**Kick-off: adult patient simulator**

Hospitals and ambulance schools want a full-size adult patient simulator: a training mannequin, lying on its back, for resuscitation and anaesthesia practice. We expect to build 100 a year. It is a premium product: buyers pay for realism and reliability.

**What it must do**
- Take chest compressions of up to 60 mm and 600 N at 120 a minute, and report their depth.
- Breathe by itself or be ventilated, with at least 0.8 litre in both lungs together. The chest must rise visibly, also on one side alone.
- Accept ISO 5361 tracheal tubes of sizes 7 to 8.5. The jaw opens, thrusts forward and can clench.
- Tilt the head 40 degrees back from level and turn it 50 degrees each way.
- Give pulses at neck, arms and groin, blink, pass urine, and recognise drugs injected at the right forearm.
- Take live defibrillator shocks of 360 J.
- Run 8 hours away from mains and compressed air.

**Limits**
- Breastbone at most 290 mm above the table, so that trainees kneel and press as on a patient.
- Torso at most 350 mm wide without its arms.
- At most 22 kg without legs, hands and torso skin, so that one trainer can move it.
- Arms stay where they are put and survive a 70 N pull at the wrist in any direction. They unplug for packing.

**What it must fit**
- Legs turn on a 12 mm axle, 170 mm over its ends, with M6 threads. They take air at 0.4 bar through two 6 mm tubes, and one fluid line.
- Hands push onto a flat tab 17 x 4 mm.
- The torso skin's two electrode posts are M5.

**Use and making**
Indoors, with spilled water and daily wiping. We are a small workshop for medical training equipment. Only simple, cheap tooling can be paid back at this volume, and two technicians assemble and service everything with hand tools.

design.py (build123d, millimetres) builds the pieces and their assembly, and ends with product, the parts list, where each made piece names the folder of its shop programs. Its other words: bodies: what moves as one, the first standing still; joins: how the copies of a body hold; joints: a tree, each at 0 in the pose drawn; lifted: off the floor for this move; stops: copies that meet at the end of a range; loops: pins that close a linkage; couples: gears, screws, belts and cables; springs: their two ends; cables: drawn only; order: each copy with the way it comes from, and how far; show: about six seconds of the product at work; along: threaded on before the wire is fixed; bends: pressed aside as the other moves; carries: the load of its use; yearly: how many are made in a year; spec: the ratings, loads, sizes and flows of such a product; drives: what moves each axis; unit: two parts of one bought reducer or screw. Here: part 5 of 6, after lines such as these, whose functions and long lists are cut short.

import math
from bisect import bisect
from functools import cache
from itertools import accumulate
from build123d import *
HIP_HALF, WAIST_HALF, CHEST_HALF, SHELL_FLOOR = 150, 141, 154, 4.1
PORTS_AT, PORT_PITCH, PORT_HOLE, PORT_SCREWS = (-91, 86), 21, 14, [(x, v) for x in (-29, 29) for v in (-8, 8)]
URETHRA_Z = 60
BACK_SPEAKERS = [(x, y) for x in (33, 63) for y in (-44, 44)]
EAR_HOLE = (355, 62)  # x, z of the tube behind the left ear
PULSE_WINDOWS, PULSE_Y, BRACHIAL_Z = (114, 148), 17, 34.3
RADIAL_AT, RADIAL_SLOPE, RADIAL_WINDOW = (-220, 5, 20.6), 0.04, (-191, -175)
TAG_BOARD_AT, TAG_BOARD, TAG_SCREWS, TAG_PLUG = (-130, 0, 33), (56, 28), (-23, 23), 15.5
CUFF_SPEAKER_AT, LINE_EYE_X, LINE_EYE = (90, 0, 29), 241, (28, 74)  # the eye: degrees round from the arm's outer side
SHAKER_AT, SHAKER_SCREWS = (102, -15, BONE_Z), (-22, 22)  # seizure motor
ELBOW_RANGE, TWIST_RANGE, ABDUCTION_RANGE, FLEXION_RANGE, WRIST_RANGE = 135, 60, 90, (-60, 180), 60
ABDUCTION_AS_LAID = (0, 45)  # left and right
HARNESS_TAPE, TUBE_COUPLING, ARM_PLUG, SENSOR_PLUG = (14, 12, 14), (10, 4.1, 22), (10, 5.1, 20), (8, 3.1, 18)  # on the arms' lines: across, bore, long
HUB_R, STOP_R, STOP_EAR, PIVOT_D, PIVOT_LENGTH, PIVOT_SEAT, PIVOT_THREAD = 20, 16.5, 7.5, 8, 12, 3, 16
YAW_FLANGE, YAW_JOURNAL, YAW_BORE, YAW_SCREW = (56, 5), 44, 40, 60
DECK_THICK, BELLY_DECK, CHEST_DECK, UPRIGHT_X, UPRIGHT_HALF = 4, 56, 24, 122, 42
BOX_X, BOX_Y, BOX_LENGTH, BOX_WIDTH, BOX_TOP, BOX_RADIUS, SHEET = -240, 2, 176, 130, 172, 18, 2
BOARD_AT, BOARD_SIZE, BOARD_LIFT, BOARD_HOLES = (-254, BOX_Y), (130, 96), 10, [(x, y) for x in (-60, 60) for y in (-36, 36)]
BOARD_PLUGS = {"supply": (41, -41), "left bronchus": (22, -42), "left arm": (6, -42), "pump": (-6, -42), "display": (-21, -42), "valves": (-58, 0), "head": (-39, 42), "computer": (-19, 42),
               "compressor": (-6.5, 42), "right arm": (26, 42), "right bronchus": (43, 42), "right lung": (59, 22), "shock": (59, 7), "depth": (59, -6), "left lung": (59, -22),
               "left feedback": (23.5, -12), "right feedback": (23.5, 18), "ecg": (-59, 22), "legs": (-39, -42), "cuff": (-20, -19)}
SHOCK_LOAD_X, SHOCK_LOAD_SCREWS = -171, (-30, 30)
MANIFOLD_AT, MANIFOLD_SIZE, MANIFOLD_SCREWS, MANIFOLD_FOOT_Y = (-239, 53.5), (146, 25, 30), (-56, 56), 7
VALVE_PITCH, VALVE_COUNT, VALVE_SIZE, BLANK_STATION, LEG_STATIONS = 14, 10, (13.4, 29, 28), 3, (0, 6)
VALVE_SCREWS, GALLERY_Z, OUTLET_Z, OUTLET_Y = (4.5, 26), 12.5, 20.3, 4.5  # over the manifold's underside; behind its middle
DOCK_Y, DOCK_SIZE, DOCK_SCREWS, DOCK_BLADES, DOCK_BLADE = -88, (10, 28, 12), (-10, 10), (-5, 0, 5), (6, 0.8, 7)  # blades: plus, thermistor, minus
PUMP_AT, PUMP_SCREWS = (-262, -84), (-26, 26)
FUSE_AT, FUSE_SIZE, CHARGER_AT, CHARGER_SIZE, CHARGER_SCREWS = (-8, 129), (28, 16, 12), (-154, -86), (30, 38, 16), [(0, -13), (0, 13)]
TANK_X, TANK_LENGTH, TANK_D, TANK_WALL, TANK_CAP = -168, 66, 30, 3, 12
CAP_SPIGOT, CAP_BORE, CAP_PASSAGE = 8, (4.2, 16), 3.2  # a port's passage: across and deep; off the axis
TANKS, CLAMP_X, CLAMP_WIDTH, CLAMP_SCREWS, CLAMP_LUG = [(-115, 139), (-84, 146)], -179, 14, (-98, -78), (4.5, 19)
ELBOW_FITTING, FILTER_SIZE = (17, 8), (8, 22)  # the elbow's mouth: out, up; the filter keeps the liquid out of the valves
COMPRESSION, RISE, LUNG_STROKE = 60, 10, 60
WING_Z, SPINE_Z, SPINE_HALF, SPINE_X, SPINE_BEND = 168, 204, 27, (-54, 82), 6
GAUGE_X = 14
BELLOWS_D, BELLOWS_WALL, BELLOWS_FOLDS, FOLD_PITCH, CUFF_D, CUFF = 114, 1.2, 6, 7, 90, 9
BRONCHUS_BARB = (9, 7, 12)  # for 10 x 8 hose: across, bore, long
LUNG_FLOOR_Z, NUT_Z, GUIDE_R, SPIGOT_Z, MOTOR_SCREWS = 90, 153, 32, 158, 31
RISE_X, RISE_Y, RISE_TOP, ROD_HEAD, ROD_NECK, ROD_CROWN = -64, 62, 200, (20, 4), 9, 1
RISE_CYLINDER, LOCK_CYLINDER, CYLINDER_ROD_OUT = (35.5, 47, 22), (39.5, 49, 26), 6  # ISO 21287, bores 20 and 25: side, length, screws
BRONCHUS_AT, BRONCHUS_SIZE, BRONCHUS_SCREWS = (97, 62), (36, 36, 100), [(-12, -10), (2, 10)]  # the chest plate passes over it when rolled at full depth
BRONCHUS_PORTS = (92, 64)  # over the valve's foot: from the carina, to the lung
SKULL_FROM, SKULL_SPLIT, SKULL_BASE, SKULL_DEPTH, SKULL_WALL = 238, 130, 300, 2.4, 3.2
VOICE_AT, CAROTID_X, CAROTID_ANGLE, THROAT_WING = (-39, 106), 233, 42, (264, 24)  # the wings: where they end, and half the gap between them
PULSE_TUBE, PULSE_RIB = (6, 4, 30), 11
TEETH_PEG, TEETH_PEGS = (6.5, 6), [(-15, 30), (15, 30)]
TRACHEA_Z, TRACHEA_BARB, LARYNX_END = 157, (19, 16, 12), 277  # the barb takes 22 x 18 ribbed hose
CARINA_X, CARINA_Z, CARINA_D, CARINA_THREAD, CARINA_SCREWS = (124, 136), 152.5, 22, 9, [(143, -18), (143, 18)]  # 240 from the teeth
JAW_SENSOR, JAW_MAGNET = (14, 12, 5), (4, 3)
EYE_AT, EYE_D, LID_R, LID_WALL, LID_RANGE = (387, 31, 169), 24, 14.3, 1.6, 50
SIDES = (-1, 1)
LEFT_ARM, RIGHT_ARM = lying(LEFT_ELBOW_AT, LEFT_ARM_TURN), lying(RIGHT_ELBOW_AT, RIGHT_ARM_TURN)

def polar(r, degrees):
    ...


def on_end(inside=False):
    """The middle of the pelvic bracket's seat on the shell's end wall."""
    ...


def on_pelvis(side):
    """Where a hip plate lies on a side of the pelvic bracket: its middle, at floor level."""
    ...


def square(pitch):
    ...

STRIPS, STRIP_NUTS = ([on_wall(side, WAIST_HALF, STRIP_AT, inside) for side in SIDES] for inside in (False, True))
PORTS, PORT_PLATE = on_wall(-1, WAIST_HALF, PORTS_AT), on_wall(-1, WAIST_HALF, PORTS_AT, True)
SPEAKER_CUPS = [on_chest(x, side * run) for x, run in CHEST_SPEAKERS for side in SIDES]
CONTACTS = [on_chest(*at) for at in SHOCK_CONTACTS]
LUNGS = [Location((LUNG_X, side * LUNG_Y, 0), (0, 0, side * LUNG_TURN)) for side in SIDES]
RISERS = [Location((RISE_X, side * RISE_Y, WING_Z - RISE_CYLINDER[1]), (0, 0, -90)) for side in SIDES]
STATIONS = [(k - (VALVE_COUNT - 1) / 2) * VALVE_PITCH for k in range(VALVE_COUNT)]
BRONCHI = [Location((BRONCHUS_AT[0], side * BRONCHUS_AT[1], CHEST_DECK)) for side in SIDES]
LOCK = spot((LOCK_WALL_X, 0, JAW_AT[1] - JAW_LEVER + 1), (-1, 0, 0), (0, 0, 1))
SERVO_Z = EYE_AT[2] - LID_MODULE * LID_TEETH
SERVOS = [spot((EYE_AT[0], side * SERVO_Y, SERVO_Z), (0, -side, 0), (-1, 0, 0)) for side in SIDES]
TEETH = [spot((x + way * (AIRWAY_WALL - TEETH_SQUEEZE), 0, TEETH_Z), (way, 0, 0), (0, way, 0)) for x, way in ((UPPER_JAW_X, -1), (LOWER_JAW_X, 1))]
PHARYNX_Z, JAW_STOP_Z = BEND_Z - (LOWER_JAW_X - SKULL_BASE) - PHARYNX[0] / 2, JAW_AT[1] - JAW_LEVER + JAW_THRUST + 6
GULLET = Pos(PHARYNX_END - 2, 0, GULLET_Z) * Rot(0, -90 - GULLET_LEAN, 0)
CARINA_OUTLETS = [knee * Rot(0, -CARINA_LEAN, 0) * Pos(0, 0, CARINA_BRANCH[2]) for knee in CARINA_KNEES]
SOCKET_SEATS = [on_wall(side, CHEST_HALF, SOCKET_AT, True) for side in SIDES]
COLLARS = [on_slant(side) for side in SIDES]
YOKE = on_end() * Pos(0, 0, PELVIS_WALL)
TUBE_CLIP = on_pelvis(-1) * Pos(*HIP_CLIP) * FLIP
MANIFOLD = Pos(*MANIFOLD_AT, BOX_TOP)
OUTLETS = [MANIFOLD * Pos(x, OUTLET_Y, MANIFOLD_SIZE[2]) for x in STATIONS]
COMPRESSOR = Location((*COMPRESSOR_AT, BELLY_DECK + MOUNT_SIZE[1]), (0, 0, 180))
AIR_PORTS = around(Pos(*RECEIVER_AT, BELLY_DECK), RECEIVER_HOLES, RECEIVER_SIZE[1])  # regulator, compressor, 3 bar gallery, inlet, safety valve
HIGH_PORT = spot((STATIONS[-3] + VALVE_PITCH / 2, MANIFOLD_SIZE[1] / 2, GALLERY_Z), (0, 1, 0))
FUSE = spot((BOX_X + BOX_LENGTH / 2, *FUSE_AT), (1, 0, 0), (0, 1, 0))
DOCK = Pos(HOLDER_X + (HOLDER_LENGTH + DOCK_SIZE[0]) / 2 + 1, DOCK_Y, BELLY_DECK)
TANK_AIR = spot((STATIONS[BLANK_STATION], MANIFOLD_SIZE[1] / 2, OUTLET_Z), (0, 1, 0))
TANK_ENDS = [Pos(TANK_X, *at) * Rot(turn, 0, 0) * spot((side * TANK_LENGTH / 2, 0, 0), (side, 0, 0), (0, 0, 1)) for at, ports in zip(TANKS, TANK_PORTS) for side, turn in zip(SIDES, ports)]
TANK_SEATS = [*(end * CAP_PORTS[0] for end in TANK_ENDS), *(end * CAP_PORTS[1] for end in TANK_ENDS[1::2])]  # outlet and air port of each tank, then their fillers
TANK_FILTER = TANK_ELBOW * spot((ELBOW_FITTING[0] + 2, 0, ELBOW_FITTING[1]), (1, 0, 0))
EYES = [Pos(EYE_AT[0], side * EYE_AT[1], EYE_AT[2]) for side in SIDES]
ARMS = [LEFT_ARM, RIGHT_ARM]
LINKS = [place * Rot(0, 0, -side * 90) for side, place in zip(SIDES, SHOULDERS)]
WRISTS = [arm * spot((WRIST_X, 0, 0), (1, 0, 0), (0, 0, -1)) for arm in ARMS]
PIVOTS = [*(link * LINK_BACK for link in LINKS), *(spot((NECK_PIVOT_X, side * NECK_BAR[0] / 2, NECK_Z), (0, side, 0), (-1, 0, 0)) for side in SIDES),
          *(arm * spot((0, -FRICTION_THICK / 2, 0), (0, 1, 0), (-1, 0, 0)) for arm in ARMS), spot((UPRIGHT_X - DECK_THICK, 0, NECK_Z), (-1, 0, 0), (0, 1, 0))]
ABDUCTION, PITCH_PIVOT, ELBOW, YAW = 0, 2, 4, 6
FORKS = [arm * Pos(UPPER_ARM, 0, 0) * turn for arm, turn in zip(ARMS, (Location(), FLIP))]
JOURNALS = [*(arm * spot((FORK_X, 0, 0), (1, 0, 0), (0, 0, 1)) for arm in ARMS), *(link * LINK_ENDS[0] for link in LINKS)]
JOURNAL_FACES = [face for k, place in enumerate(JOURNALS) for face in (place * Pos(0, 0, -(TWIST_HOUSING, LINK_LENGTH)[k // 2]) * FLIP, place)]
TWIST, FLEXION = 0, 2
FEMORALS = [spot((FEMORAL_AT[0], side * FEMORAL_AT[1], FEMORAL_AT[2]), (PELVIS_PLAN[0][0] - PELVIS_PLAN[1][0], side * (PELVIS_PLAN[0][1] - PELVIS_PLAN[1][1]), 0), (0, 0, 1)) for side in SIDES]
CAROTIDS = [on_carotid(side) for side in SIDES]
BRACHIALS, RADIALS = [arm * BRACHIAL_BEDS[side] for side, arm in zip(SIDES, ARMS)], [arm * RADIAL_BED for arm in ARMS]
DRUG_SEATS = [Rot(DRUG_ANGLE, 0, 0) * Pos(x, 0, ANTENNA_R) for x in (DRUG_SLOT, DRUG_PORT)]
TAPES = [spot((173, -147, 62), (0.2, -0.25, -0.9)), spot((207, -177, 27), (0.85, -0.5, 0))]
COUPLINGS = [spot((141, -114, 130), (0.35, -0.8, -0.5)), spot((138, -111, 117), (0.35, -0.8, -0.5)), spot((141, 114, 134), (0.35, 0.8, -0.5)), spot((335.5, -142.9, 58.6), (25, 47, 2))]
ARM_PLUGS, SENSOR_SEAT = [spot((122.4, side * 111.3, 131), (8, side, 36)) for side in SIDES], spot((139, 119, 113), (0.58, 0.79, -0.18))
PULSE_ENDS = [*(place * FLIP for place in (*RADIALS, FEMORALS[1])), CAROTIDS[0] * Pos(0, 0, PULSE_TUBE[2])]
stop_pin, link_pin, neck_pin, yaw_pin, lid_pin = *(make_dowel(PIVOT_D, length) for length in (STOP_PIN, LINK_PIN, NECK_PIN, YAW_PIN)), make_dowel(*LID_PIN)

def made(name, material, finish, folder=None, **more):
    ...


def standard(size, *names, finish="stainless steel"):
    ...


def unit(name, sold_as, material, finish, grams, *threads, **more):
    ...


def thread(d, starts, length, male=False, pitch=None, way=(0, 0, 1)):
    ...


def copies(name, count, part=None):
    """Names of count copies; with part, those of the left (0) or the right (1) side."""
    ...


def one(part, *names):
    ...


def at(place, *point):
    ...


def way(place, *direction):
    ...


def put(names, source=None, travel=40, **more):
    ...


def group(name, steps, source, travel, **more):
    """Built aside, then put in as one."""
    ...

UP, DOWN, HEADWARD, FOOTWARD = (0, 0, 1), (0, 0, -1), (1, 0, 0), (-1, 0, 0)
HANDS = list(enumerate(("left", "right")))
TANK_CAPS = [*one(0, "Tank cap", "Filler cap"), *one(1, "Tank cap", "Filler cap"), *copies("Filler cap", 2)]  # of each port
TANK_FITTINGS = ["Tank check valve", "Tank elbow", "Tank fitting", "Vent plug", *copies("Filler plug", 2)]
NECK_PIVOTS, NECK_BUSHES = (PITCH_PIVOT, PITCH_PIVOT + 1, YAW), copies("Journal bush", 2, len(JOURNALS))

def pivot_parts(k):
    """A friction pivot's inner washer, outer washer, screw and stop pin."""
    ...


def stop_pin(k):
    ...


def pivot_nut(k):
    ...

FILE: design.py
def pivot_stack(k):
    """What stays with the fixed face of a friction pivot."""
    return [*pivot_parts(k), *one(k, "Pressure plate"), *copies("Disc spring", 2, k), *pivot_nut(k)]


def journal_stack(k):
    """What goes onto a journal, in its order; the housing follows the first."""
    return [*copies("Journal washer", 2, k), *one(k, "Keyed washer"), *copies("Journal spring", 3, k), *one(k, "Journal screw")]


def friction_joint(place, name, on, moves, holds_by, turn, sense=1, **more):
    return {"name": name, "type": "hinge", "on": on, "moves": moves, "at": at(place, 0, 0, 0), "axis": way(place, 0, 0, sense), "range": list(turn), "holds_by": holds_by, **more}


def pivot_joint(k, name, on, moves, plate, *turn, **more):
    return friction_joint(PIVOTS[k], name, on, moves, [pivot_parts(k)[1], plate], *turn, **more)


def journal_joint(k, name, on, moves, housing, *turn, **more):
    return friction_joint(JOURNALS[k], name, on, moves, [journal_stack(k)[1], housing], *turn, **more)


def onto_pivot(k, *names):
    return [put(name, way(PIVOTS[k], 0, 0, 1), 18) for name in names]


def close_pivot(k):
    """What follows the turning plate."""
    _, washer, screw, _ = pivot_parts(k)
    return [*onto_pivot(k, washer, *one(k, "Pressure plate"), *copies("Disc spring", 2, k)), put(screw, way(PIVOTS[k], 0, 0, 1), 12 + (YAW_SCREW if k == YAW else PIVOT_LENGTH)),
            *(put(name, way(PIVOTS[k], 0, 0, -1), 12) for name in pivot_nut(k))]


def bush_steps(k):
    return [put(name, way(face, 0, 0, 1), 12) for name, face in zip(copies("Journal bush", 2, k), JOURNAL_FACES[2 * k:])]


def journal_steps(k, housing):
    first, *others = journal_stack(k)
    return [put(name, way(JOURNALS[k], 0, 0, 1), 50) for name in (first, housing, *others)]


def plugged(tube, k, source, travel):
    return group(f"pulse {k + 1}", [put(tube), put(one(k, "Pulse plug"), way(PULSE_ENDS[k], 0, 0, 1), 10)], source, travel)


def shell_steps():
    steps = [put("Back shell"), put(copies("Back speaker", 4), UP, 160)]
    for k in (0, 1):
        out, inward, slant = way(STRIPS[k], 0, 0, 1), way(STRIP_NUTS[k], 0, 0, 1), way(COLLARS[k], 0, 0, 1)
        steps += [put(one(k, "Side strip"), out), *group(f"strip {k + 1}", [put(one(k, "Inner strip")), put(copies("Strip insert", 6, k), inward, 10)], inward, 40), put(copies("Strip screw", 6, k), out, 20),
                  put(one(k, "Collar plate"), slant, 15), put(copies("Collar insert", 2, k), slant, 10),
                  put(one(k, "Collar clamp"), slant, 15), put(copies("Collar screw", 2, k), slant, 15)]
    out, inward, end = way(PORTS, 0, 0, 1), way(PORT_PLATE, 0, 0, 1), way(on_end(True), 0, 0, 1)
    return [*steps, put("Display", inward), put(copies("Display screw", 4), out, 20),
            *group("ports", [put("Port plate"), put(["Main switch", "Charging socket", "Air inlet"], out, 25)], inward, 30), put(copies("Port screw", 4), out, 20), put("Pelvic strip", end)]


def pelvis_steps():
    left, out = way(TUBE_CLIP, 0, 0, 1), way(YOKE, 0, 0, 1)
    bracket = [put("Pelvic bracket"), put("Hip plate-1", left), put("Tube clip", left), put("Hip plate-2", way(on_pelvis(1), 0, 0, 1)), put("Femoral pulse", UP, 15), *plugged("Femoral pulse-2", 2, UP, 15),
               *group("yoke", [put("Yoke plate"), put("Yoke tube", out, 10)], way(YOKE, 0, 1, 0), 60)]
    return [*group("pelvis", bracket, out, 40), put(copies("Pelvic screw", 4), path=[way(YOKE, 0, 0, 28), way(YOKE, 0, 50, 0)]), put("Hip axle", (0, -1, 0), 130), put("Axle set screw", UP, 30)]


def beam_steps():
    return [put("Shoulder beam"), *(step for k, seat in enumerate(SOCKET_SEATS) for step in group(
        f"socket {k + 1}", [put(one(k, "Shoulder plate")), put(one(k, "Shoulder socket"), way(seat, 0, 0, 1)), put(one(k, "Socket set screw"), way(seat, 0, 1, 0), 24)], way(seat, 0, 0, -1), 40))]


def lung_steps(k):
    lower, upper = copies("Lung gasket", 2, k)
    floor = [put(one(k, "Lung floor")), put(one(k, "Relief valve"), DOWN, 10), put(one(k, "Lead nut"), path=[[0, 0, -30], way(LUNGS[k], 60, 0, 0)]), put(copies("Lung spring", 2, k), UP, 80)]
    return [put(upper, UP), put(one(k, "Lung motor", "Lead screw"), UP, 90), put(lower, DOWN, 90),
            *group(f"lid {k + 1}", [put(one(k, "Lung lid")), put(one(k, "Guide rod"), DOWN, 40)], DOWN, 90), put(copies("Motor screw", 4, k), DOWN, 40), *group(f"floor {k + 1}", floor, DOWN, 90),
            put(one(k, "Rod clip"), path=[way(LUNGS[k], -7.2, 0, 0), [0, 0, 20], way(LUNGS[k], -30, 0, 0)]), put(one(k, "Bellows"), in_place="opened"), put(one(k, "Floor tie", "Lid tie"), in_place="tied"),
            *group(f"riser {k + 1}", [put(one(k, "Rise cylinder", "Rise rod")), put(one(k, "Cylinder fitting"), FOOTWARD, 10), put(one(k, "Rise sensor"), (0, -SIDES[k], 0), 10)], DOWN, 30),
            put(copies("Cylinder screw", 2, k), UP, 20), put(one(k, "Rod head"), UP, 20)]


def cap_steps(k):
    """A tank's cap gets its inserts and fittings before it is bonded in."""
    ports = [put(name, way(TANK_SEATS[n], 0, 0, 1), 12) for n, cap in enumerate(TANK_CAPS) if cap == TANK_CAPS[k] for name in (f"Tank insert-{n + 1}", TANK_FITTINGS[n])]
    return group(f"cap {k + 1}", [put(TANK_CAPS[k]), *ports], way(TANK_ENDS[k], 0, 0, 1), 12)


def battery_steps():
    holder = [put("Battery holder"), put("Fluid pump", UP), put(copies("Pump screw", 2), UP, 20), put("Battery", FOOTWARD, 120), put("Battery screw", (0, -1, 0), 15)]
    return [*group("battery", holder, UP, 130), put(copies("Holder screw", 2), UP, 130)]


def core_steps():
    """Everything on the chassis but the battery and the chest plate."""
    tubes = [step for k in (0, 1) for step in group(f"guide {k + 1}", [put(one(k, "Guide tube")), put(one(k, "Upper bush"), UP, 20), put(one(k, "Lower bush"), DOWN, 70)], UP, 30)]
    tanks = [put("Tank clamp"), put(copies("Tank tube", 2), HEADWARD, 70), put(copies("Ring screw", 2), (0, -1, 0), 14), *(step for k in range(len(TANK_ENDS)) for step in cap_steps(k))]
    carriage = [put("Carriage"), put(copies("Guide shaft", 2), DOWN), put(copies("Shaft screw", 2), UP, 25), *lung_steps(0), *lung_steps(1), put("Chest gimbal", HEADWARD), put("Chest axle", (0, 1, 0), 60)]
    neck = [put("Neck bar"), *(put(name, FOOTWARD, 45) for name in NECK_BUSHES), put("Carina", UP), put(copies("Carina screw", 2), UP, 20), *(step for k in NECK_PIVOTS for step in onto_pivot(k, stop_pin(k)))]
    return [put("Chassis"), put(copies("Chest post", 4) + copies("Belly post", 2), DOWN), put(copies("Post screw", 6), UP, 20), put(copies("Lung pad", 2), UP, 10),
            put("Neck spindle", FOOTWARD, 50), put(copies("Flange screw", 3), FOOTWARD, 15), put(pivot_parts(YAW)[0], HEADWARD, 50),
            *group("neck", neck, HEADWARD, 50), *close_pivot(YAW), *group("shoulders", beam_steps(), HEADWARD, 40), put(copies("Beam screw", 4), HEADWARD, 15),
            *tubes, put(copies("Tube screw", 6), DOWN, 20), put(["Depth gauge", "Gauge rod"], UP), put("Gauge screw", DOWN, 20),
            put(copies("Bronchial valve", 2), UP, 120), put(copies("Bronchial screw", 4), DOWN, 20),
            put(copies("Buffer", 2), UP), put(copies("Chest spring", 2), UP, 130), *group("carriage", carriage, UP, 150),
            put("Gauge rod screw", UP, 20), put(copies("Rebound ring", 2), DOWN, 80), put(copies("Stop washer", 2), DOWN, 70), put(copies("Stop screw", 2), DOWN, 70),
            put(copies("Side panel", 2), UP), put(copies("Foot screw", 4), UP, 20), put(copies("Standoff", 4), UP, 20), put("Control board", UP, 120), put(copies("Board screw", 4), UP, 20),
            put("Shock load", UP, 120), put(copies("Load screw", 2), UP, 20), put(["Amplifier", "Computer"], UP, 90), put(copies("Panel screw", 2, 0), (0, -1, 0), 15), put(copies("Panel screw", 2, 1), (0, 1, 0), 15),
            put(copies("Tie bar", 2), UP), put(copies("Tie screw", 2, 0), (0, -1, 0), 15), put(copies("Tie screw", 2, 1), (0, 1, 0), 15),
            *group("hood", hood_steps(), UP, 130), put(copies("Hood screw", 2, 0), FOOTWARD, 15), put(copies("Hood screw", 2, 1), HEADWARD, 15),
            *group("compressor", [put("Compressor"), put(copies("Compressor mount", 4), DOWN, 10)], UP, 70), put(copies("Compressor screw", 4), DOWN, 20),
            *group("receiver", [put("Air receiver"), put("Regulator", UP, 10), put("Safety valve", UP, 10), put(copies("Air fitting", 3)[1:], UP, 10), put("Inlet regulator", UP, 10)], (0, 1, 0), 40), put("Receiver screw", DOWN, 20),
            put("Charger", (0, -1, 0)), put(copies("Charger screw", 2), DOWN, 20), put("Battery dock", UP), put(copies("Dock screw", 2), DOWN, 20), put("Battery fuse", HEADWARD, 10),
            *group("tanks", tanks, UP, 130), put(copies("Clamp screw", 2), DOWN, 20), put("Tank filter", way(TANK_FILTER, 0, 0, 1), 20)]


def hood_steps():
    valves = [put("Manifold"), put("Gallery plug", HEADWARD, 15), put("Supply fitting", FOOTWARD, 15), put(["Air fitting", "Tank fitting-2"], (0, 1, 0), 10),
              put([*copies("Outlet fitting", VALVE_COUNT - 6), "Lock throttle", *copies("Rise throttle", 2), *copies("Leg fitting", 2), "Port blank"], UP, 10),
              put(copies("Valve", VALVE_COUNT) + copies("Valve plug", VALVE_COUNT) + copies("Valve seal", VALVE_COUNT), (0, -1, 0)), put(copies("Valve screw", 2 * VALVE_COUNT), (0, -1, 0))]
    return [put("Hood"), put("Edge trim-1", FOOTWARD, 10), put("Edge trim-2", HEADWARD, 10), *group("valve bank", valves, UP, 20), put(copies("Manifold screw", 2), DOWN, 20),
            put("Enclosure rim", UP, 80), put(copies("Rim screw", 2), UP, 15), put(copies("Rim nut", 2), DOWN, 10)]


def chest_steps():
    return [put("Chest frame"), *(put(one(k, "Chest speaker"), way(place, 0, 0, -1), 28) for k, place in enumerate(SPEAKER_CUPS)), put("Roll nut", (0, 1, 0), 20), put("Chest plate", UP, 100),
            *(step for k, place in enumerate(CONTACTS) for step in (put(one(k, "Shock contact"), way(place, 0, 0, 1), 20), *(put(name, way(place, 0, 0, -1), 10) for name in one(k, "Contact washer", "Contact nut"))))]


def head_steps():
    eyes = [put("Eye frame"), put("Jaw spring", DOWN, 30)]
    for k, side in enumerate(SIDES):
        eye = [put(one(k, "Eyeball", "Iris")), put(("Left eyelid", "Right eyelid")[k], UP, 30)]
        eyes += [put(one(k, "Lid servo", "Servo output"), (0, side, 0), 30), put(copies("Servo screw", 2, k), (0, side, 0), 12), put(one(k, "Lid pinion"), (0, -side, 0), 6),
                 *group(f"eye {k + 1}", eye, UP, 30), put(one(k, "Lid pin"), (0, side, 0))]
    return [put("Skull"), put("Throat", FOOTWARD, 20), *group("bracket", [put("Head bracket"), put(copies("Head cheek", 2), FOOTWARD, 10)], FOOTWARD, 70), put(copies("Skull screw", 4), FOOTWARD, 20),
            put("Voice speaker", HEADWARD, 10), put("Jaw sensor", UP), *plugged("Carotid pulse-1", 3, way(CAROTIDS[0], 1, 0, 0), 15), put("Carotid pulse-2", way(CAROTIDS[1], 1, 0, 0), 15),
            *group("lock", [put(["Lock cylinder", "Lock rod"]), put("Cylinder fitting-3", (0, -1, 0), 10)], UP, 70), put(copies("Lock screw", 2), HEADWARD, 15),
            *group("jaw", [put("Jaw"), put("Jaw magnet", FOOTWARD, 10), put("Jaw axle", (0, 1, 0), 120)], UP, 80),
            *group("eyes", eyes, UP, 100), put(copies("Frame screw", 3), UP, 20), put("Face plate", UP, 90), put(copies("Face screw", 4), UP, 70),
            put("Airway", in_place="opened"), *group("larynx", [put("Larynx"), put("Gullet valve", way(GULLET, 0, 0, 1), 10)], FOOTWARD, 20),
            *(put(one(k, "Teeth"), path=[way(place, 0, 0, TEETH_PEG[1] + 0.5), [0, 0, 40]]) for k, place in enumerate(TEETH)),
            *(put(copies("Teeth screw", 2, k), way(place, 0, 0, -1), 24) for k, place in enumerate(TEETH))]


def arm_steps(k, hand):
    front, back, down, side = way(ARMS[k], 0, 0, 1), way(ARMS[k], 0, 0, -1), way(ARMS[k], -1, 0, 0), hand.capitalize()
    up, inward, (back_stop, front_pivot, flexion_stop) = way(ARMS[k], 1, 0, 0), way(LINKS[k], 1, 0, 0), copies("Link pin", 3, k)
    link = [put(one(k, "Shoulder link")), *bush_steps(FLEXION + k), put(flexion_stop, inward, 20)]
    pin = [put(one(k, "Shoulder disc")), put(one(k, "Shoulder pin"), inward, 55), {"group": f"{hand} link", "steps": link}, *journal_steps(FLEXION + k, f"@{hand} link")]
    fork = [put(one(k, "Shoulder fork")), put(one(k, "Fork cheek"), way(FORKS[k], 0, 0, 1), 10), put(one(k, "Twist sleeve"), down, 10), put(one(k, "Twist disc"), down, 10), *bush_steps(TWIST + k)]
    upper = [put(one(k, "Twist plate")), put(one(k, "Twist spindle", "Twist stop pin"), up, 15), put(one(k, "Upper arm bone"), down, 15), {"group": f"{hand} fork", "steps": fork}, *journal_steps(TWIST + k, f"@{hand} fork"),
             put(pivot_parts(ABDUCTION + k)[0], up), *group(f"{hand} shoulder", pin, inward, 60), put([front_pivot, *one(k, "Front stop pin")], front, 20), put(back_stop, back, 20), *close_pivot(ABDUCTION + k),
             put(one(k, "Seizure motor"), front), put(copies("Seizure screw", 2, k), front, 15)]
    tab = [put(one(k, "Wrist hub")), put(one(k, "Wrist tab"), down, 10)]
    wrist = [put(one(k, "Wrist barrel")), put(one(k, "Wrist spring"), down, 20), *group(f"{hand} tab", tab, down, 20), put(one(k, "Wrist screw"), way(WRISTS[k], 0, 1, 0), 30),
             put(one(k, "Wrist nut"), way(WRISTS[k], 0, -1, 0), 10), put(one(k, "Wrist O-ring"), in_place="opened")]
    out = way(RIGHT_ARM * DRUG_SEATS[0], 0, 0, 1)
    reader = [put("Antenna", [-v for v in out], 15), put(["Drug port", "Flow sensor"], out, 20), put("Tag board", front), put(copies("Tag screw", 2), front, 15)]
    lid = [put(f"{side} upper arm front"), put(one(k, "Brachial pulse"), way(BRACHIALS[k], 1, 0, 0), 15), *[put("Cuff speaker", back)] * (1 - k)]
    fore = [put(f"{side} forearm front"), *plugged(one(k, "Radial pulse"), k, front, 15), *reader * k]
    return [put(one(k, "Forearm bone")), {"group": f"{hand} upper bone", "steps": upper}, *onto_pivot(ELBOW + k, stop_pin(ELBOW + k), pivot_parts(ELBOW + k)[0], f"@{hand} upper bone"), *close_pivot(ELBOW + k),
            put(one(k, "Forearm back"), back, 60), put(copies("Forearm bone screw", 2, k), front, 20), *group(f"{hand} wrist", wrist, front, 30), *group(f"{hand} forearm front", fore, front, 50), put(copies("Forearm screw", 6, k), back),
            put(f"{side} upper arm back", back, 60), put(copies("Upper bone screw", 3, k), front, 20),
            *group(f"{hand} upper front", lid, front, 50), put(copies("Upper arm screw", 5, k), back, 50)]


def arm_bodies(k, hand):
    return {f"{hand} shoulder fork": [*one(k, "Shoulder fork", "Fork cheek", "Twist sleeve", "Twist disc"), *copies("Journal bush", 2, TWIST + k)],
            f"{hand} shoulder link": [*one(k, "Shoulder link", "Front stop pin"), *copies("Link pin", 3, k)[1:], *copies("Journal bush", 2, FLEXION + k), *pivot_stack(ABDUCTION + k)],
            f"{hand} shoulder pin": [*one(k, "Shoulder disc", "Shoulder pin"), *journal_stack(FLEXION + k)],
            f"{hand} forearm": [*one(k, "Forearm back", "Forearm bone", "Radial pulse", "Pulse plug"), f"{hand.capitalize()} forearm front-1", *copies("Forearm screw", 6, k), *copies("Forearm bone screw", 2, k),
                                *pivot_stack(ELBOW + k), *([*one(0, "Tag board", "Antenna", "Drug port", "Flow sensor"), *copies("Tag screw", 2)] if k else [])],
            f"{hand} wrist": one(k, "Wrist barrel", "Wrist O-ring", "Wrist screw", "Wrist nut", "Wrist spring"), f"{hand} hand tab": one(k, "Wrist hub", "Wrist tab")}


BACK_CHEEKS = ("Shoulder fork-1", "Fork cheek-2")  # left, right: the cheek that bears the abduction's brake and stop


def abduction(k):
    return -ABDUCTION_AS_LAID[k], ABDUCTION_RANGE - ABDUCTION_AS_LAID[k]


def side_joints(k, hand):
    """The joints that the body has on both sides."""
    side, lung, eye, wrist = SIDES[k], at(LUNGS[k], 0, 0, NUT_Z), at(EYES[k], 0, 0, 0), at(WRISTS[k], 0, 0, 0)
    return [{"name": f"{hand} lung", "type": "slide", "on": "carriage", "moves": f"{hand} lead nut", "at": lung, "axis": DOWN, "range": [0, LUNG_STROKE]},
            {"name": f"{hand} lung squeeze", "type": "slide", "on": f"{hand} lead nut", "moves": f"{hand} lung floor", "at": lung, "axis": UP, "range": [0, LUNG_STROKE], "after": {f"{hand} lung": LUNG_STROKE}},
            {"name": f"{hand} lead screw", "type": "hinge", "on": "carriage", "moves": f"{hand} lead screw", "at": lung, "axis": UP},
            {"name": f"{hand} chest rise", "type": "slide", "on": "carriage", "moves": f"{hand} riser", "at": [RISE_X, side * RISE_Y, WING_Z], "axis": UP, "range": [0, RISE]},
            {"name": f"{hand} eyelid", "type": "hinge", "on": "head", "moves": f"{hand} eyelid", "at": eye, "axis": [0, 1, 0], "range": [0, LID_RANGE]},
            {"name": f"{hand} lid pinion", "type": "hinge", "on": "head", "moves": f"{hand} lid pinion", "at": at(SERVOS[k], 0, 0, 0), "axis": [0, 1, 0]},
            journal_joint(TWIST + k, f"{hand} shoulder twist", "frame", f"{hand} shoulder fork", f"Shoulder fork-{k + 1}", (-TWIST_RANGE, TWIST_RANGE), -side, lifted=True),
            pivot_joint(ABDUCTION + k, f"{hand} shoulder abduction", f"{hand} shoulder fork", f"{hand} shoulder link", BACK_CHEEKS[k], abduction(k), -side),
            journal_joint(FLEXION + k, f"{hand} shoulder flexion", f"{hand} shoulder link", f"{hand} shoulder pin", f"Shoulder link-{k + 1}", FLEXION_RANGE, -side),
            pivot_joint(ELBOW + k, f"{hand} elbow", "frame", f"{hand} forearm", f"Upper arm bone-{k + 1}", (0, ELBOW_RANGE)),
            {"name": f"{hand} wrist roll", "type": "hinge", "on": f"{hand} forearm", "moves": f"{hand} wrist", "at": wrist, "axis": way(WRISTS[k], 0, 0, 1), "range": [-WRIST_RANGE, WRIST_RANGE],
             "holds_by": one(k, "Wrist O-ring", "Forearm back")},
            {"name": f"{hand} wrist bend", "type": "hinge", "on": f"{hand} wrist", "moves": f"{hand} hand tab", "at": wrist, "axis": way(WRISTS[k], 0, 1, 0), "range": [-WRIST_RANGE, WRIST_RANGE],
             "holds_by": one(k, "Wrist spring", "Wrist hub")}]


def stops(joint, ends, *between):
    return [{"joint": joint, "at": end, "between": list(between)} for end in ends]


def both(joint, value):
    return {f"{hand} {joint}": value for _, hand in HANDS}


def breath(share):
    return {**both("lung", share * LUNG_STROKE), **both("chest rise", share * RISE)}


def cable(d, finish, *points):
    """Points are (x, y, z) on the frame, or (body, x, y, z). Tubes and hoses are listed as cables too"""
    bodies, places = zip(*((p[0], Vector(*p[1:])) if isinstance(p[0], str) else ("frame", Vector(*p)) for p in points))
    legs = [(b - a).normalized() for a, b in zip(places, places[1:])]
    headings = [(a + b).normalized() for a, b in zip([legs[0], *legs], [*legs, legs[-1]])]
    return {"d": d, "finish": finish, "through": [[body, [round(v, 1) for v in p], [round(v, 3) for v in h]] for body, p, h in zip(bodies, places, headings)]}


def on(body, place, *points):
    return [(body, *at(place, *p)) for p in points]


def plug(name, rise=14):
    """Up out of a plug of the control board."""
    u, v = BOARD_PLUGS[name]
    return [(BOARD_AT[0] + u, BOARD_AT[1] + v, BELLY_DECK + BOARD_LIFT + z) for z in (6, rise)]


def outlet(k, rise):
    return on("frame", OUTLETS[k], (0, 0, 14), (0, 0, 24 + rise / 3))


def floor_run(side, lane):
    """Beside the chassis, along the floor of the back shell under the lung."""
    y = 66 + 5 * lane
    return [(-126, side * (y - 6), 80), (-100, side * (y + 1), 42), (-45, side * y, 17 + lane), (20, side * y, 12 + lane), (50, side * (y + 12), 13 + lane), (70, side * (92 + 4 * lane), 19 + 2 * lane), (92, side * (95 + 4 * lane), 36 + 2 * lane)]


def hood_exit(side, lane):
    return [(-184, side * (4 + 4 * lane), 99), (-148, side * (8 + 5 * lane), 100)]


def power_leads():
    red, black, yellow = "#b02020 rubber", "black rubber", "#d8c850 rubber"
    colours = [red, "#2c4f9e rubber", black, "#e8e8e8 rubber", "#3c7f7a rubber"]
    switch = on("frame", PORT_PLATE * Pos(PORT_PITCH, 0, 0), (0, 0, 19), (0, 0, 28))
    minus, sense, plus = on("frame", DOCK, *((DOCK_SIZE[0] / 2, v, 7) for v in DOCK_BLADES))
    valves = [cable(2, colours[k % 5], *plug("valves"), (-322, 3 * k - 12, 102), (-342, 3 * k - 14, 110), (-362 - k % 3 * 3, 2 * k - 4, 142), (-356 - k % 3 * 3, 14 + k, 182), (-326, 16 + k % 5 * 2, 206 + k // 5 * 2),
                    *([(MANIFOLD_AT[0] + x - 16, 14 + k % 5 * 2, 207 + k // 5 * 2)] if k else []), (MANIFOLD_AT[0] + x, 30, 206)) for k, x in enumerate(STATIONS)]
    fuse = on("frame", FUSE, *((u * FUSE_SIZE[0] / 2, 0, 6) for u in SIDES))
    charger = on("frame", Pos(*CHARGER_AT, BELLY_DECK + 9), (0, -CHARGER_SIZE[1] / 2, 0), (CHARGER_SIZE[0] / 2, -8, 0))
    return [cable(2.4, red, plus, (-196, -80, 68), (-187, -69, 84), (-166, -68, 90), (-147, -64, 96), (-144, -44, 120), (-146, -30, 128), fuse[0]),
            cable(2.4, red, fuse[1], (-144, 16, 128), (-132, 17, 122), (-127, -2, 116), (-121, -52, 103), (-115, -90, 93), *switch[::-1]),
            cable(2.4, red, *switch, (-122, -76, 92), (-138, -40, 92), (-158, -26, 92), (-200, -30, 92), *plug("supply")[::-1]),
            cable(2.4, black, minus, (-194, -88, 65), (-190, -71, 75), (-174, -67, 81), (-148, -68, 85), (-140, -48, 87), (-158, -29, 87), (-198, -33, 88), *plug("supply")[::-1]),
            cable(3.5, black, *on("frame", PORT_PLATE, (0, 0, 13), (0, 0, 28)), (-108, -102, 74), (-124, -95, 66), charger[1]),
            cable(3.5, black, charger[0], (-162, -113, 67), (-186, -111, 64), (-195, -95, 60), sense),
            cable(3, black, *plug("compressor"), (-280, 32, 92), (-326, 30, 106), (-335, 56, 122), (-318, 76, 134), (-270, 84, 134), *on("frame", COMPRESSOR, (-14, 0, 46))),
            *(cable(1.6, yellow, *plug("pump"), (-290, -28 + k, 94), (-328, -27 + k, 106), (-338, -52 + k, 122), (-316, -92 + k, 146), (-284, -98 + k, 156), (-266, -90 + k, 156 - k), (-262, -84, 151)) for k in (0, 3)),
            cable(3, "#9a9a9a rubber", *plug("display"), (-300, -22, 92), (-328, -20, 106), (-336, -56, 110), (-329, -104, 108), (-325, -128, 96), (-316, -133, 82)),
            cable(3.5, black, *plug("computer", 12), (-272, 30, 92), (-270, 28, 108), (-268, 41, 116)), cable(3.5, black, (-220, 41, 130), (-220, 20, 130), (-220, -20, 130), (-220, -43, 130)),
            cable(2, black, *plug("shock"), (-188, 9, 88), (-176, 6, 88), (SHOCK_LOAD_X, 4, 81)), *valves,
            # the ECG goes to the shock load, and to a lead that waits for the studs of the torso skin
            cable(2, black, *plug("ecg", 12), (-298, 22, 88), (-232, 20, 88), (-196, 20, 90), (-178, 16, 89), (SHOCK_LOAD_X, 14, 81)),
            cable(3, black, *plug("ecg", 22), (-326, 34, 102), (-344, 48, 110), (-340, 84, 108), (-326, 116, 104)),
            # the data lead of the legs lies loose, as they are off
            cable(4, black, *plug("legs"), (-310, -18, 96), (-336, -14, 108), (-362, -60, 100), (-372, -100, 30), (-345, -121, 4), (-277, -140, 3), (-211, -105, 3), (-135, -83, 3), (-104, -78, 3))]

def chest_lines():
    black, lines = "black rubber", []
    # the apex lead leaves its nut sideways on a ring lug, and passes over the tank's air tube
    shock = [[*on("chest", CONTACTS[0], (-1, 4, -15), (-4, 12, -15)), ("chest", -95, -79, 184), (-110, -68, 144)],
             [*on("chest", CONTACTS[1], (0, 0, -21), (0, 0, -27)), ("chest", 30, 108, 186), ("chest", -40, 108, 178), (-104, 92, 140)]]
    for k, hand in HANDS:
        side = SIDES[k]
        valve, cups = BRONCHI[k] * Pos(BRONCHUS_SIZE[0] / 2, 0, BRONCHUS_PORTS[1]), [on("chest", cup, (0, 0, -14), (0, 0, -7)) for cup in SPEAKER_CUPS[k::2]]
        back = [(*place, SHELL_FLOOR + 5) for place in BACK_SPEAKERS[k::2]]
        sensor = ("carriage", RISE_X, side * (RISE_Y - RISE_CYLINDER[0] / 2 - 2), WING_Z - 18)
        lines += [cable(3.5, black, *plug(f"{hand} lung"), *hood_exit(side, 3), (-112, side * 26, 116), (-104, side * 32, 160), ("carriage", -72, side * 36, 184), ("carriage", -34, side * 42, 186), *on("carriage", LUNGS[k], (-30, -side * 4, 192), (-21, 0, 192))),
                  cable(3, black, *plug(f"{hand} feedback"), (-184, side * 16, 104), (-148, side * 23, 105), (-116, side * 22, 120), (-102, side * 28, 150), ("carriage", -78, side * 34, 152), sensor),
                  cable(3, black, sensor, ("carriage", -62, side * 36, 160), ("carriage", -58, side * 35, 176), ("carriage", -30, side * 38, 196), *on("carriage", LUNGS[k], (-28, 0, 210), (-14, 0, 210))),
                  cable(3.5, black, *plug(f"{hand} bronchus"), *hood_exit(side, 2), *floor_run(side, 0), (97, side * 92, 54), (97, side * 80, 62)),
                  # the lung's hose is ribbed between plain cuffs, and bends on 20 at full depth
                  cable(10, "#f0ece0 rubber", *on("frame", valve, (0, 0, 0), (18, 0, 0)), (159, side * 73, 102), (153, side * 88, 131), ("carriage", 110, side * 92, 158), *on("carriage", LUNGS[k], (76, 0, SPIGOT_Z), (CUFF_D / 2 + BRONCHUS_BARB[2] + 2, 0, SPIGOT_Z))),
                  cable(3, "#b02020 rubber", *shock[k], (-130, side * 40, 112), (-150, side * 30, 92), (SHOCK_LOAD_X + 4, BOX_Y + side * 25, 74)),
                  cable(3, black, (-200, -43, 106), (-196, -22, 104), *hood_exit(side, 1), *floor_run(side, 1)[:3], (4, side * 62, 14), (22, side * 50, 14), back[0]),
                  cable(3, black, back[0], (48, side * 44, 15), back[1]),
                  cable(3, black, (-196, -43, 110), (-190, -18, 108), *hood_exit(side, 0)[1:], (-118, side * 10, 130), (-96, side * 22, 190), ("chest", -66, side * 36, 203), ("chest", -46, side * 42, 204), *cups[1]),
                  cable(3, black, *cups[1][::-1], *cups[0]), cable(3, black, *cups[1][::-1], ("chest", -12, side * 48, 221), ("chest", 20, side * 44, 225), ("chest", 50, side * 50, 222), *cups[2])]
    return [*lines, cable(2.5, black, *plug("depth"), (-176, -2, 92), (-140, -2, 86), (-90, -16, 58), (-44, -32, 36), (-6, -24, 34), (GAUGE_X - 4, -6, 34))]


def pulse_end(body, place, end, reach=6):
    """Out of a pulse tube's first (0) or second (1) end."""
    return on(body, place, *((0, 0, end * PULSE_TUBE[2] + SIDES[end] * z) for z in (-2, reach)))


def head_lines():
    """The trachea, the jaw lock's tube and two leads pass the neck; a tube joins the carotids."""
    white, grey, barb_tip = "#f0ece0 rubber", "#9a9a9a rubber", TRACHEA_BARB[2] - 2
    lines = [cable(22, white, *(("head", LARYNX_END - barb_tip - u, 0, TRACHEA_Z) for u in (0, 12)), *(("neck", CARINA_X[1] + barb_tip + u, 0, CARINA_Z) for u in (14, 0)))]
    loop = [(113, 28, 197), (116, 45, 212), (129, 63, 218), (146, 77, 212), (161, 84, 197), (169, 84, 176), (169, 79, 152), (158, 71, 132), (140, 64, 120)]
    for k, side in enumerate(SIDES):  # each bronchial hose is 240 long and arches above the collar plates in one wide loop, which takes up the neck's yaw
        lines.append(cable(10, white, *on("neck", CARINA_OUTLETS[k], *((0, 0, BRONCHUS_BARB[2] + u) for u in (-2, 10))), *((x, side * y, z) for x, y, z in loop),
                           *on("frame", BRONCHI[k], *((BRONCHUS_SIZE[0] / 2 + u, 0, BRONCHUS_PORTS[0]) for u in (12, 0)))))
    servos = [("head", 392, side * 40, SERVO_Z - 6) for side in SIDES]
    neck = [[(130, 90 + 6 * k, 38 + 3 * k), (146, 72 + 4 * k, 60 + 4 * k), (166, 46 - 3 * k, 84 + 2 * k), ("neck", 196, 16 + 5 * k, 90), ("head", 248, 23 + 5 * k, 87 + 4 * k), ("head", 282, 34 + 3 * k, 95 + 5 * k)]
            for k in range(3)]
    link = [[*pulse_end("head", place, 0), ("head", CAROTID_X - 16, side * 22, 170)] for side, place in zip(SIDES, CAROTIDS)]
    return [*lines,
            cable(4, "clear", *outlet(7, 20), (-184, 66, 256), (-150, 76, 226), (-136, 76, 150), *floor_run(1, 2), *neck[0], ("head", 303, 36, 101), ("head", 340, 28, 70), ("head", 376, -30, 54), ("head", 400, -58, 74),
                  *on("head", LOCK, (0, -48, 7), (0, -LOCK_CYLINDER[0] / 2 - 14, 6))),
            cable(4, "clear", *link[0], ("head", CAROTID_X - 18, 0, 175), *link[1][::-1]),
            cable(4.5, grey, *plug("head"), (-260, 26, 96), *hood_exit(1, 4), *floor_run(1, 4), *neck[1], ("head", 303, 41, 107), ("head", 340, 40, 98), ("head", 376, 44, 116), servos[1]),
            cable(4.5, grey, servos[1], ("head", 402, 30, 124), ("head", 402, -30, 124), servos[0]),
            cable(3, grey, servos[0], ("head", 376, -42, 116), ("head", 346, -30, 100), ("head", 330, -18, 103), ("head", 330, -JAW_SENSOR[1] / 2, JAW_STOP_Z + 2.5)),
            *(cable(3, grey, servos[k], ("head", 400, side * 47, 133), ("head", 409, side * 47, 148), ("head", 405, side * 40, 160), *on("head", EYES[k], (8.6, 0, -8.6))) for k, side in enumerate(SIDES)),
            cable(3, "black rubber", (-204, -43, 102), (-198, -20, 100), *hood_exit(1, 5), *floor_run(1, 5), *neck[2], ("head", 303, 38, 112), ("head", 318, 20, 112), ("head", 320, -24, 110), ("head", SKULL_BASE + 11, *VOICE_AT))]


def through_ball(k, n):
    """In at the ball's notch, then along its outer wall and through the eye, clear of all that the shoulder sweeps."""
    side, (y, z, first, last) = SIDES[k], ((20, 1, 26, 43), (21, -4, 15, 36), (16, 3, 38, 51), (12, 5, 48, 59), (8, 6, 56, 65))[n]
    wall = [(270, 21, first), (265.5, 26.5, (first + last) / 2), (259, 31.5, last), (LINE_EYE_X, 37.2, last), (212, 35.5, last + 2), (184, 33.5, last + 5)]
    return on("frame", ARMS[k], (300, side * (y + 3), z + 2), (279, side * y, z), *((x, side * u, v) for x, *round_it in wall for u, v in [polar(*round_it)]))


def over_elbow(k, y):
    """Out of the upper arm's lower window, and in at the forearm's slot."""
    return [*on("frame", ARMS[k], (PULSE_WINDOWS[0] - 8, SIDES[k] * PULSE_Y, 39), (88, SIDES[k] * 14, 43), (50, SIDES[k] * 6, 37), (20, y, 31)), *on(f"{HANDS[k][1]} forearm", ARMS[k], (-18, y, 23), (-56, y + 2, 14))]


def joined(place, size=TUBE_COUPLING, lead=5):
    """Straight through a union or a plug."""
    return on("frame", place, *((0, 0, z) for z in (-lead, 0, size[2], size[2] + lead)))


def arm_lines():
    """The arms hang on the torso by these alone. They run under the lungs and out at the shoulders, and are long enough for the arms to be fitted."""
    white, grey, lines, shaker = "#f0f0f4 rubber", "#b4b0bc rubber", [], at(Pos(*SHAKER_AT), 17, 0, 14)
    wrists = [[*on(f"{hand} forearm", ARMS[k], (-130, 5, 11), (-172, 5, 16)), *pulse_end(f"{hand} forearm", RADIALS[k], 1, 3)[::-1]] for k, hand in HANDS]
    loop = [[*(p for place in TAPES for p in on("frame", place, *((*polar(3, 120 * n), z) for z in (-4, HARNESS_TAPE[2] + 4)))), (234 + 4 * n, -238, 52)] for n in range(3)]
    shoulder = [[(124, -106, 120), *joined(COUPLINGS[0])], [(124, -108, 114), *joined(COUPLINGS[1])]]
    exits = [[(124, 106, 120), *joined(COUPLINGS[2])], [*joined(ARM_PLUGS[1], ARM_PLUG, 9), (146, 128, 160), (163, 146, 122)], [(124, 114.5, 115), *joined(SENSOR_SEAT, SENSOR_PLUG)]]
    left = [[*outlet(4 + n, 40), (-216 + 14 * n, 40, 270), (-160 + 6 * n, 4, 236), (-138, -40 - 5 * n, 150), *floor_run(-1, 2 + n), (110, -104 - 5 * n, 80), *shoulder[n], (160, -146, 106 - 10 * n), *loop[n]] for n in range(2)]
    right = [[*floor_run(1, lane), (110, 106 + 6 * n, 80), *exits[n], (154 + 6 * n, 160, 100), (158 + 6 * n, 190, 50), (120, 206 + 6 * n, 8), (40, 200 + 6 * n, 22)]
             for n, lane in enumerate((3, 6, 7))]
    tubes = [left[0], [*outlet(2, 50), (-238, 62, 292), (-190, 74, 272), (-146, 84, 216), (-137, 82, 150), *right[0]]]
    leads = [[*plug("left arm"), *hood_exit(-1, 4), *floor_run(-1, 4), (115, -111, 88), *joined(ARM_PLUGS[0], ARM_PLUG, 9), (146, -128, 160), (163, -146, 122), *loop[2]], [*plug("right arm"), *hood_exit(1, 6), *right[1]]]
    for k, side in enumerate(SIDES):
        lines += [cable(4, "clear" if k else grey, *tubes[k], *through_ball(k, 0), *on("frame", ARMS[k], (159, side * PULSE_Y, 30)), *pulse_end("frame", BRACHIALS[k], 1, 2)[::-1]),
                  cable(5, grey, *leads[k], *through_ball(k, 2), *on("frame", ARMS[k], (166, side * 19, 19), (151, side * 18, 14), (138, side * 9 - 6, 12), (128, -13, 4), shaker))]
    board, (slot, port) = RIGHT_ARM * Pos(*TAG_BOARD_AT), (RIGHT_ARM * seat for seat in DRUG_SEATS)
    tag = on("right forearm", board, (-34, 0, 52), (-62, 4, 34), (-46, 2, 18), (0, 0, 20), (TAG_PLUG, 0, 6))
    reader = on("right forearm", board, (-TAG_PLUG, 0, 6), (-22, 0, 14), (-32, 0, 6), (-32, 0, -13))
    vein = on("frame", LEFT_ARM, (160, -8, 30))
    # the tag board's lead goes with the arm's other lines through the shoulder, out at the upper window and over the inside of the elbow, where bending only slackens it
    along = [*through_ball(1, 1), *on("frame", RIGHT_ARM, (PULSE_WINDOWS[1] + 12, 21, 25), (PULSE_WINDOWS[1] + 3, 20, 35), (134, 22, 46), (40, 12, 62)), *on("right forearm", RIGHT_ARM, (-80, 2, 76))]
    return [*lines, cable(3, "black rubber", *plug("right arm", 12), (-216, 35, 91), (-184, 30, 104), (-148, 38, 105), *right[2], *along, *tag),
            *(cable(2, "black rubber", *reader, *on("right forearm", *end)) for end in ((port, (10, 8, -5), (6, 6, 0)), (slot, (34, 12, -8), (8, 3, -6), (4, 0, 0)))),
            # a drug goes from the port through the flow sensor to a drain, which leaves at the elbow
            cable(3, "clear", *on("right forearm", port, (0, 0, -3), (-2, 0, -12), (-12, 0, -17)), *on("right forearm", slot, (11, 0, -10), (10, 0, 0))),
            cable(3, "clear", *on("right forearm", slot, (-6, 0, 0), (-4, 0, -14)), *on("right forearm", RIGHT_ARM, (-196, 8, -8), (-140, -6, 8), (-56, -3, 18), (-20, -2.5, 24)), *on("frame", RIGHT_ARM, (10, 20, 36), (24, 60, 0), (30, 90, -48))),
            # the left arm's lead has two more cores, from the amplifier to the cuff speaker
            cable(2, "black rubber", (-244, -43, 102), (-246, -36, 94), plug("left arm")[1]), cable(2, "black rubber", *on("frame", LEFT_ARM, shaker, (128, -15, 2), (126, -10, 14), (112, -4, 15), (92, 0, CUFF_SPEAKER_AT[2] - 4))),
            # right brachial to right radial; outlet to left radial, which the controller cuts off when the cuff's pressure passes the systolic; left brachial to the carotids
            cable(4, "clear", *pulse_end("frame", BRACHIALS[1], 0, 2), *over_elbow(1, 1), *wrists[1]),
            cable(4, "clear", *left[1], *through_ball(0, 1), *on("frame", LEFT_ARM, (PULSE_WINDOWS[1] + 11, -20, 25), (PULSE_WINDOWS[1] + 2, -19.5, 35), (136, -24, 39), (112, -23, 39), (76, -6, 43), (30, 2, 33)),
                  *on("left forearm", LEFT_ARM, (-16, 2.5, 23), (-50, 4, 13)), *wrists[0]),
            cable(4, white, *pulse_end("frame", BRACHIALS[0], 0, 2), *on("frame", LEFT_ARM, (107, -16, 28), (104, -6, 20), (114, 8, 21), (136, 2, 22), (157, -13, 25.5)), *through_ball(0, 3)[::-1], (235, -238, 64), (284, -199, 58),
                  (328, -157, 58), *joined(COUPLINGS[3]), (353, -110, 60), ("head", EAR_HOLE[0], -72, EAR_HOLE[1]), ("head", 346, -30, 64), ("head", 326, 24, 86), ("head", 303, 45, 102), ("head", 284, 40, 114), ("head", 277, 35, 140), *pulse_end("head", CAROTIDS[1], 1)[::-1]),
            # the left arm's vein, and its drain, which lies open behind the neck
            cable(2, "clear", *vein, *on("frame", LEFT_ARM, (122, -9, 28), (111, -13.5, 33)), *over_elbow(0, -2.5), *on("left forearm", LEFT_ARM, (-140, 10, 16), (RADIAL_WINDOW[1] - 8, 9, 20))),
            cable(3, white, *vein, *through_ball(0, 4)[::-1], (233, -244, 60), (273, -199, 42), (299, -148, 36), (280, -84, 34), (246, -30, 46), (222, 20, 42), (216, 70, 18), (222, 120, 2))]


def air_and_fluid_lines():
    white, supply = "#f0f0f0 rubber", on("frame", MANIFOLD, (-MANIFOLD_SIZE[0] / 2 - 30, 0, GALLERY_Z), (-MANIFOLD_SIZE[0] / 2 - 14, 0, GALLERY_Z))
    risers = [on("carriage", place, (0, -52, 8), (0, -RISE_CYLINDER[0] / 2 - 14, 6)) for place in RISERS]
    drains = [on("frame", place, (0, 0, 14), (0, 0, 24)) for place in TANK_SEATS[:4:2]]
    tank_air = on("frame", TANK_FILTER, *((0, 0, z) for z in (FILTER_SIZE[1] + 6, FILTER_SIZE[1], 0, -6)))
    dips = [[*on("frame", place, *((CAP_PASSAGE, 0, z) for z in (2, -6, -12))), *on("frame", Pos(TANK_X, *TANKS[k // 2]), (3 * side, 0, 6 * side), (-13 * side, 0, 9.5 * side))]
            for k, (place, side) in enumerate(zip(TANK_ENDS, SIDES * 2))]
    hip = [[(-352, -58 - 6 * n, 104), (-362, -106 - 6 * n, 74), (-401, -139 - 6 * n, 62), (-472, -149 - 6 * n, 81), (-532, -154 - 6 * n, 108)] for n in range(3)]
    ports, black = [on("frame", place, (0, 0, 30), (0, 0, 14)) for place in AIR_PORTS], "black rubber"
    return [cable(6, black, *on("frame", COMPRESSOR, (50, 0, 44), (62, 0, 46)), (-330, 100, 134), (-300, 108, 148), (-230, 110, 160), (-204, 108, 174), *ports[1]),
            cable(6, black, *on("frame", AIR_PORTS[0], (-20, 0, 12), (-40, 0, 12)), (-290, 90, 160), (-336, 90, 176), (-358, 70, 183), *supply),
            cable(6, black, *on("frame", MANIFOLD * HIGH_PORT, (0, 0, 14), (0, 0, 24)), (-186, 98, 185), (-175, 92, 178), *ports[2]),
            # the tube that is teed into a blood pressure cuff lies loose
            cable(4, "clear", *plug("cuff", 20), (-300, -10, 98), (-336, 20, 105), (-380, 72, 116), (-440, 104, 52), (-500, 106, 4), (-587, 82, 3), (-648, 66, 3)),
            cable(6, "#2c4f9e rubber", *on("frame", PORT_PLATE * Pos(-PORT_PITCH, 0, 0), (0, 0, 14), (0, 0, 30)), (-100, -90, 68), (-122, -30, 66), (-134, 50, 70), (-141, 100, 96), (-137, 108, 180), (-154, 107, 203),
                  *on("frame", AIR_PORTS[3], (0, 0, 50), (0, 0, 38), (0, 0, 24))),
            cable(4, "clear", *outlet(8, 10), (-172, 46, 246), (-146, 10, 214), (-140, -40, 168), (-136, -58, 136), *risers[0]),
            cable(4, "clear", *outlet(9, 10), (-158, 60, 250), (-132, 62, 226), (-128, 66, 170), (-136, 64, 138), *risers[1]),
            cable(4, "clear", *outlet(1, 50), (-306, 52, 278), (-346, 40, 236), (-362, -20, 160), (-348, -44, 112), *pulse_end("frame", FEMORALS[0], 1)[::-1]),
            cable(4, "clear", *pulse_end("frame", FEMORALS[0], 0), (-408, -16, 98), (-398, 8, 108), (-362, 30, 120), (-348, 44, 110), *pulse_end("frame", FEMORALS[1], 1)[::-1]),
            # the legs are off: their two air lines, whose valves stay shut, and their fluid line rise past the hip with open ends
            cable(6, white, *outlet(LEG_STATIONS[0], 20), (-322, 50, 252), (-358, 10, 196), (-364, -24, 132), *hip[0], (-577, -160, 147), (-605, -160, 201), (-614, -160, 253)),
            cable(6, white, *outlet(LEG_STATIONS[1], 20), (-240, 74, 250), (-280, 82, 226), (-340, 66, 204), (-372, 6, 150), *hip[1], (-566, -156, 150), (-590, -152, 204), (-595, -150, 254)),
            cable(4, "clear", *drains[0], (-208, -121, 62), (-216, -117, 47), (-250, -96, 42), (-314, -69, 41), (-332, -67, 50), (-334, -67, 58), (-332, -67, 72), (-333, -67, 98), (-350, -62, 114),
                  *on("frame", TUBE_CLIP, (-6, -18, 2), *((0, v, 2.1) for v in (-6, 0, 6)), (0, 24, 5)), (-384, -76, 50), (-398, -134, 54), *hip[2][3:], (-600, -170, 149), (-644, -170, 199)),
            # air drives the near tank, and its check valve shuts as soon as the tank is vented
            cable(4, "clear", *on("frame", MANIFOLD * TANK_AIR, (0, 0, 10), (0, 0, 18)), (-255, 97, 195), (-240, 104, 203), (-196, 96, 218), (-146, 96, 208), (-130, 96, 160), (-132, 92, 100), (-125, 44, 69), (-114, -30, 62),
                  (-96, -92, 58), (-58, -104, 64), (-44, -97, 92), (-58, -89, 117), *tank_air),
            # in each tank a tube from the outlet dips to the bottom, and one from the air port rises to the top
            *(cable(4, "clear", *points) for points in dips),
            # the pump's two tubes pull off it when the battery is changed
            cable(4, "clear", *drains[1], (-203, -91, 92), (-197, -86, 78), (-197, -70, 81), (-199, -66, 102), (-204, -66, 128), (-218, -68, 139), (-231, -81, 142), (PUMP_AT[0] + 21, PUMP_AT[1], 142)),
            cable(4, white, (PUMP_AT[0] + 16, PUMP_AT[1] + 4, 150), (-222, -80, 164), (-208, -70, 178), (-210, -44, 180), (-214, -14, 177), (-240, 3, 176), (-300, 2, 177), (-342, 0, 160), (-370, 14, 112), (-383, 19, 80),
                  (-398, 9, URETHRA_Z + 2), (-414, 0, URETHRA_Z), (-428, 0, URETHRA_Z), (-462, 4, 52), (-500, 60, 8), (-603, 103, 3), (-660, 159, 3), (-643, 264, 3))]


LAMINATE, ALLOY, STAINLESS = "phenolic laminate", "aluminium 6061-T6", "stainless steel 304"
PINK, TAN, WHITE, BLACK = "#ecd0c4 plastic", "#c48a68 plastic", "#f2f0e8 plastic", "#17171a paint"
LUNG_DRIVE, SERVO, GAUGE = "lead screw stepper motor 17 x 34 with encoder, sealed case, Tr8 x 8, 76 long", "micro servo 9 g, 5 V, 0.15 N m", "linear potentiometer 75 mm, 5 kohm"
VALVE, EYE = "solenoid valve 3/2, 13 mm, manifold mount, 12 V 1 W, with plug and seal", "artificial eye 24 mm on a stem, with LCD pupil and light sensor 5 V"
FITTING = ("push-in pneumatic fitting M5, 4 mm tube, straight, 10 bar", "brass", "nickel", 7.7, thread(5, [(0, 0, 0)], -4, True))


def cylinder_unit(name, bore_d, size, grams):
    sold_as, (side, length, screws) = f"compact air cylinder {bore_d} x 10, single-acting, inside thread M6", size
    threads = thread(5, [(*p, 0) for p in square(screws)], 10), thread(5, [(*p, length) for p in square(screws)], -10), thread(5, [(0, -side / 2, z) for z in (6, length - 6)], 4.5, way=(0, 1, 0))
    return {**unit(f"{name} cylinder", sold_as, "aluminium", "#55585c paint", grams, *threads),
            **unit(f"{name} rod", sold_as, "stainless steel", "stainless steel", 23, thread(6, [(0, 0, length + CYLINDER_ROD_OUT)], -12))}


product = {
    "name": "Adult patient simulator",
    "yearly": 100,
    "pieces": {
        **made("Back shell", "ABS", PINK), **made("Chest plate", "ABS", "#f6d8cc plastic"), **made("Chest frame", "PA12", WHITE), **made("Chest gimbal", "PA12", "black plastic"),
        **made("Side strip", LAMINATE, TAN), **made("Inner strip", LAMINATE, TAN), **made("Collar plate", LAMINATE, TAN), **made("Collar clamp", "ABS", PINK),
        **made("Pelvic strip", LAMINATE, TAN), **made("Hip plate", LAMINATE, "#dba98c plastic"), **made("Pelvic bracket", "PA12", "#ecd0c4 paint"),
        **made("Yoke plate", "structural steel S355", "blackened steel"), **made("Yoke tube", "structural steel S355", "blackened steel"), **made("Hip axle", "stainless steel 303", "stainless steel"),
        **made("Port plate", STAINLESS, "stainless steel"), **made("Shoulder plate", "structural steel S355", "blackened steel"), **made("Shoulder socket", "structural steel S355", "blackened steel"), **made("Shoulder beam", "structural steel S355", "blackened steel"),
        **made("Chassis", "mild steel S235", BLACK), **made("Chest post", ALLOY, "aluminium"), **made("Belly post", ALLOY, "aluminium"),
        **made("Hood", "aluminium 5052-H32", BLACK), **made("Side panel", "aluminium 5052-H32", BLACK), **made("Tie bar", ALLOY, "aluminium"), **made("Enclosure rim", "PA12", WHITE),
        **made("Manifold", ALLOY, "black anodised"), **made("Battery holder", "steel DC01", BLACK), **made("Lung pad", "rubber EPDM", "black rubber"),
        **made("Control board", "FR4", "green"), **made("Tag board", "FR4", "green"),
        **made("Tank tube", "acrylic", "clear"), **made("Tank cap", "acrylic", "clear"), **made("Filler cap", "acrylic", "clear"), **made("Tank clamp", "PA12", WHITE),
        **made("Guide tube", ALLOY, "aluminium"), **made("Guide shaft", "hardened shaft steel", "ground steel"), **made("Buffer", "rubber NR", "black rubber"),
        **made("Chest spring", "spring steel", "zinc steel"), **made("Carriage", "structural steel S355", BLACK), **made("Rod head", "stainless steel 303", "stainless steel"),
        **made("Lung lid", "PA12", "black plastic"), **made("Lung floor", "PA12", "black plastic"), **made("Lung gasket", "rubber EPDM", "black rubber"), **made("Bellows", "rubber EPDM", "black rubber"),
        **made("Rebound ring", "TPU", "#c8a23c rubber"), **made("Lung spring", STAINLESS, "stainless steel"), **made("Guide rod", "stainless steel 303", "stainless steel"), **made("Shock contact", "stainless steel 303", "stainless steel"),
        **made("Inner friction washer", "acetal (POM)", "white plastic", "friction_washer"), **made("Outer friction washer", "acetal (POM)", "white plastic", "friction_washer"),
        **made("Neck bar", ALLOY, "black anodised"),
        **made("Skull", "PA12", WHITE), **made("Throat", "PA12", WHITE), **made("Face plate", "PA12", WHITE), **made("Jaw", "PA12", WHITE), **made("Eye frame", "PA12", "black plastic"), **made("Jaw spring", STAINLESS, "stainless steel"),
        **made("Teeth", "PA12", "#ece4d0 plastic"), **made("Airway", "silicone", "#5a2420 rubber"), **made("Larynx", "PA12", WHITE), **made("Carina", "PA12", "black plastic"), **made("Head skin", "silicone", "#c8906c rubber"),
        **made("Left eyelid", "resin", "#c8906c rubber"), **made("Right eyelid", "resin", "#c8906c rubber"), **made("Lid pinion", "resin", WHITE),
        **{name: made(name, "rubber NR", "#e8e4da rubber", "pulse_tube")[name] for name in ("Carotid pulse", "Femoral pulse", "Brachial pulse", "Radial pulse")},
        **{name: made(name, "PA12", WHITE)[name] for name in ("Left upper arm back", "Left upper arm front", "Right upper arm back", "Right upper arm front", "Forearm back", "Left forearm front", "Right forearm front")},
        **{name: made(name, STAINLESS, "stainless steel")[name] for name in ("Head bracket", "Head cheek", "Pressure plate", "Keyed washer")},
        **{name: made(name, "structural steel S355", "blackened steel")[name] for name in (
            "Upper arm bone", "Forearm bone", "Twist plate", "Twist spindle", "Twist disc", "Twist sleeve", "Shoulder fork", "Fork cheek", "Shoulder disc", "Shoulder pin", "Neck spindle")},
        **made("Shoulder link", ALLOY, "black anodised"), **made("Journal washer", "acetal (POM)", "white plastic"), **made("Elbow washer", "phosphor bronze", "bronze"),
        **made("Wrist barrel", "PA12", WHITE), **made("Wrist hub", "structural steel S355", "blackened steel"), **made("Wrist tab", "structural steel S355", "blackened steel"),
        # Screws in metal that have no lock nut get locking compound, and fittings thread sealant; neither is listed
        # Nor is the silicone under the port plate and the display, and over the nuts of the shock contacts, nor the charging socket's rubber stopper
        **standard("ISO7380 M3x6", "Collar screw", "Board screw", "Panel screw", "Load screw", "Seizure screw"), **standard("ISO7380 M3x10", "Rim screw"), **standard("ISO10511 M3", "Rim nut", "Wrist nut"),
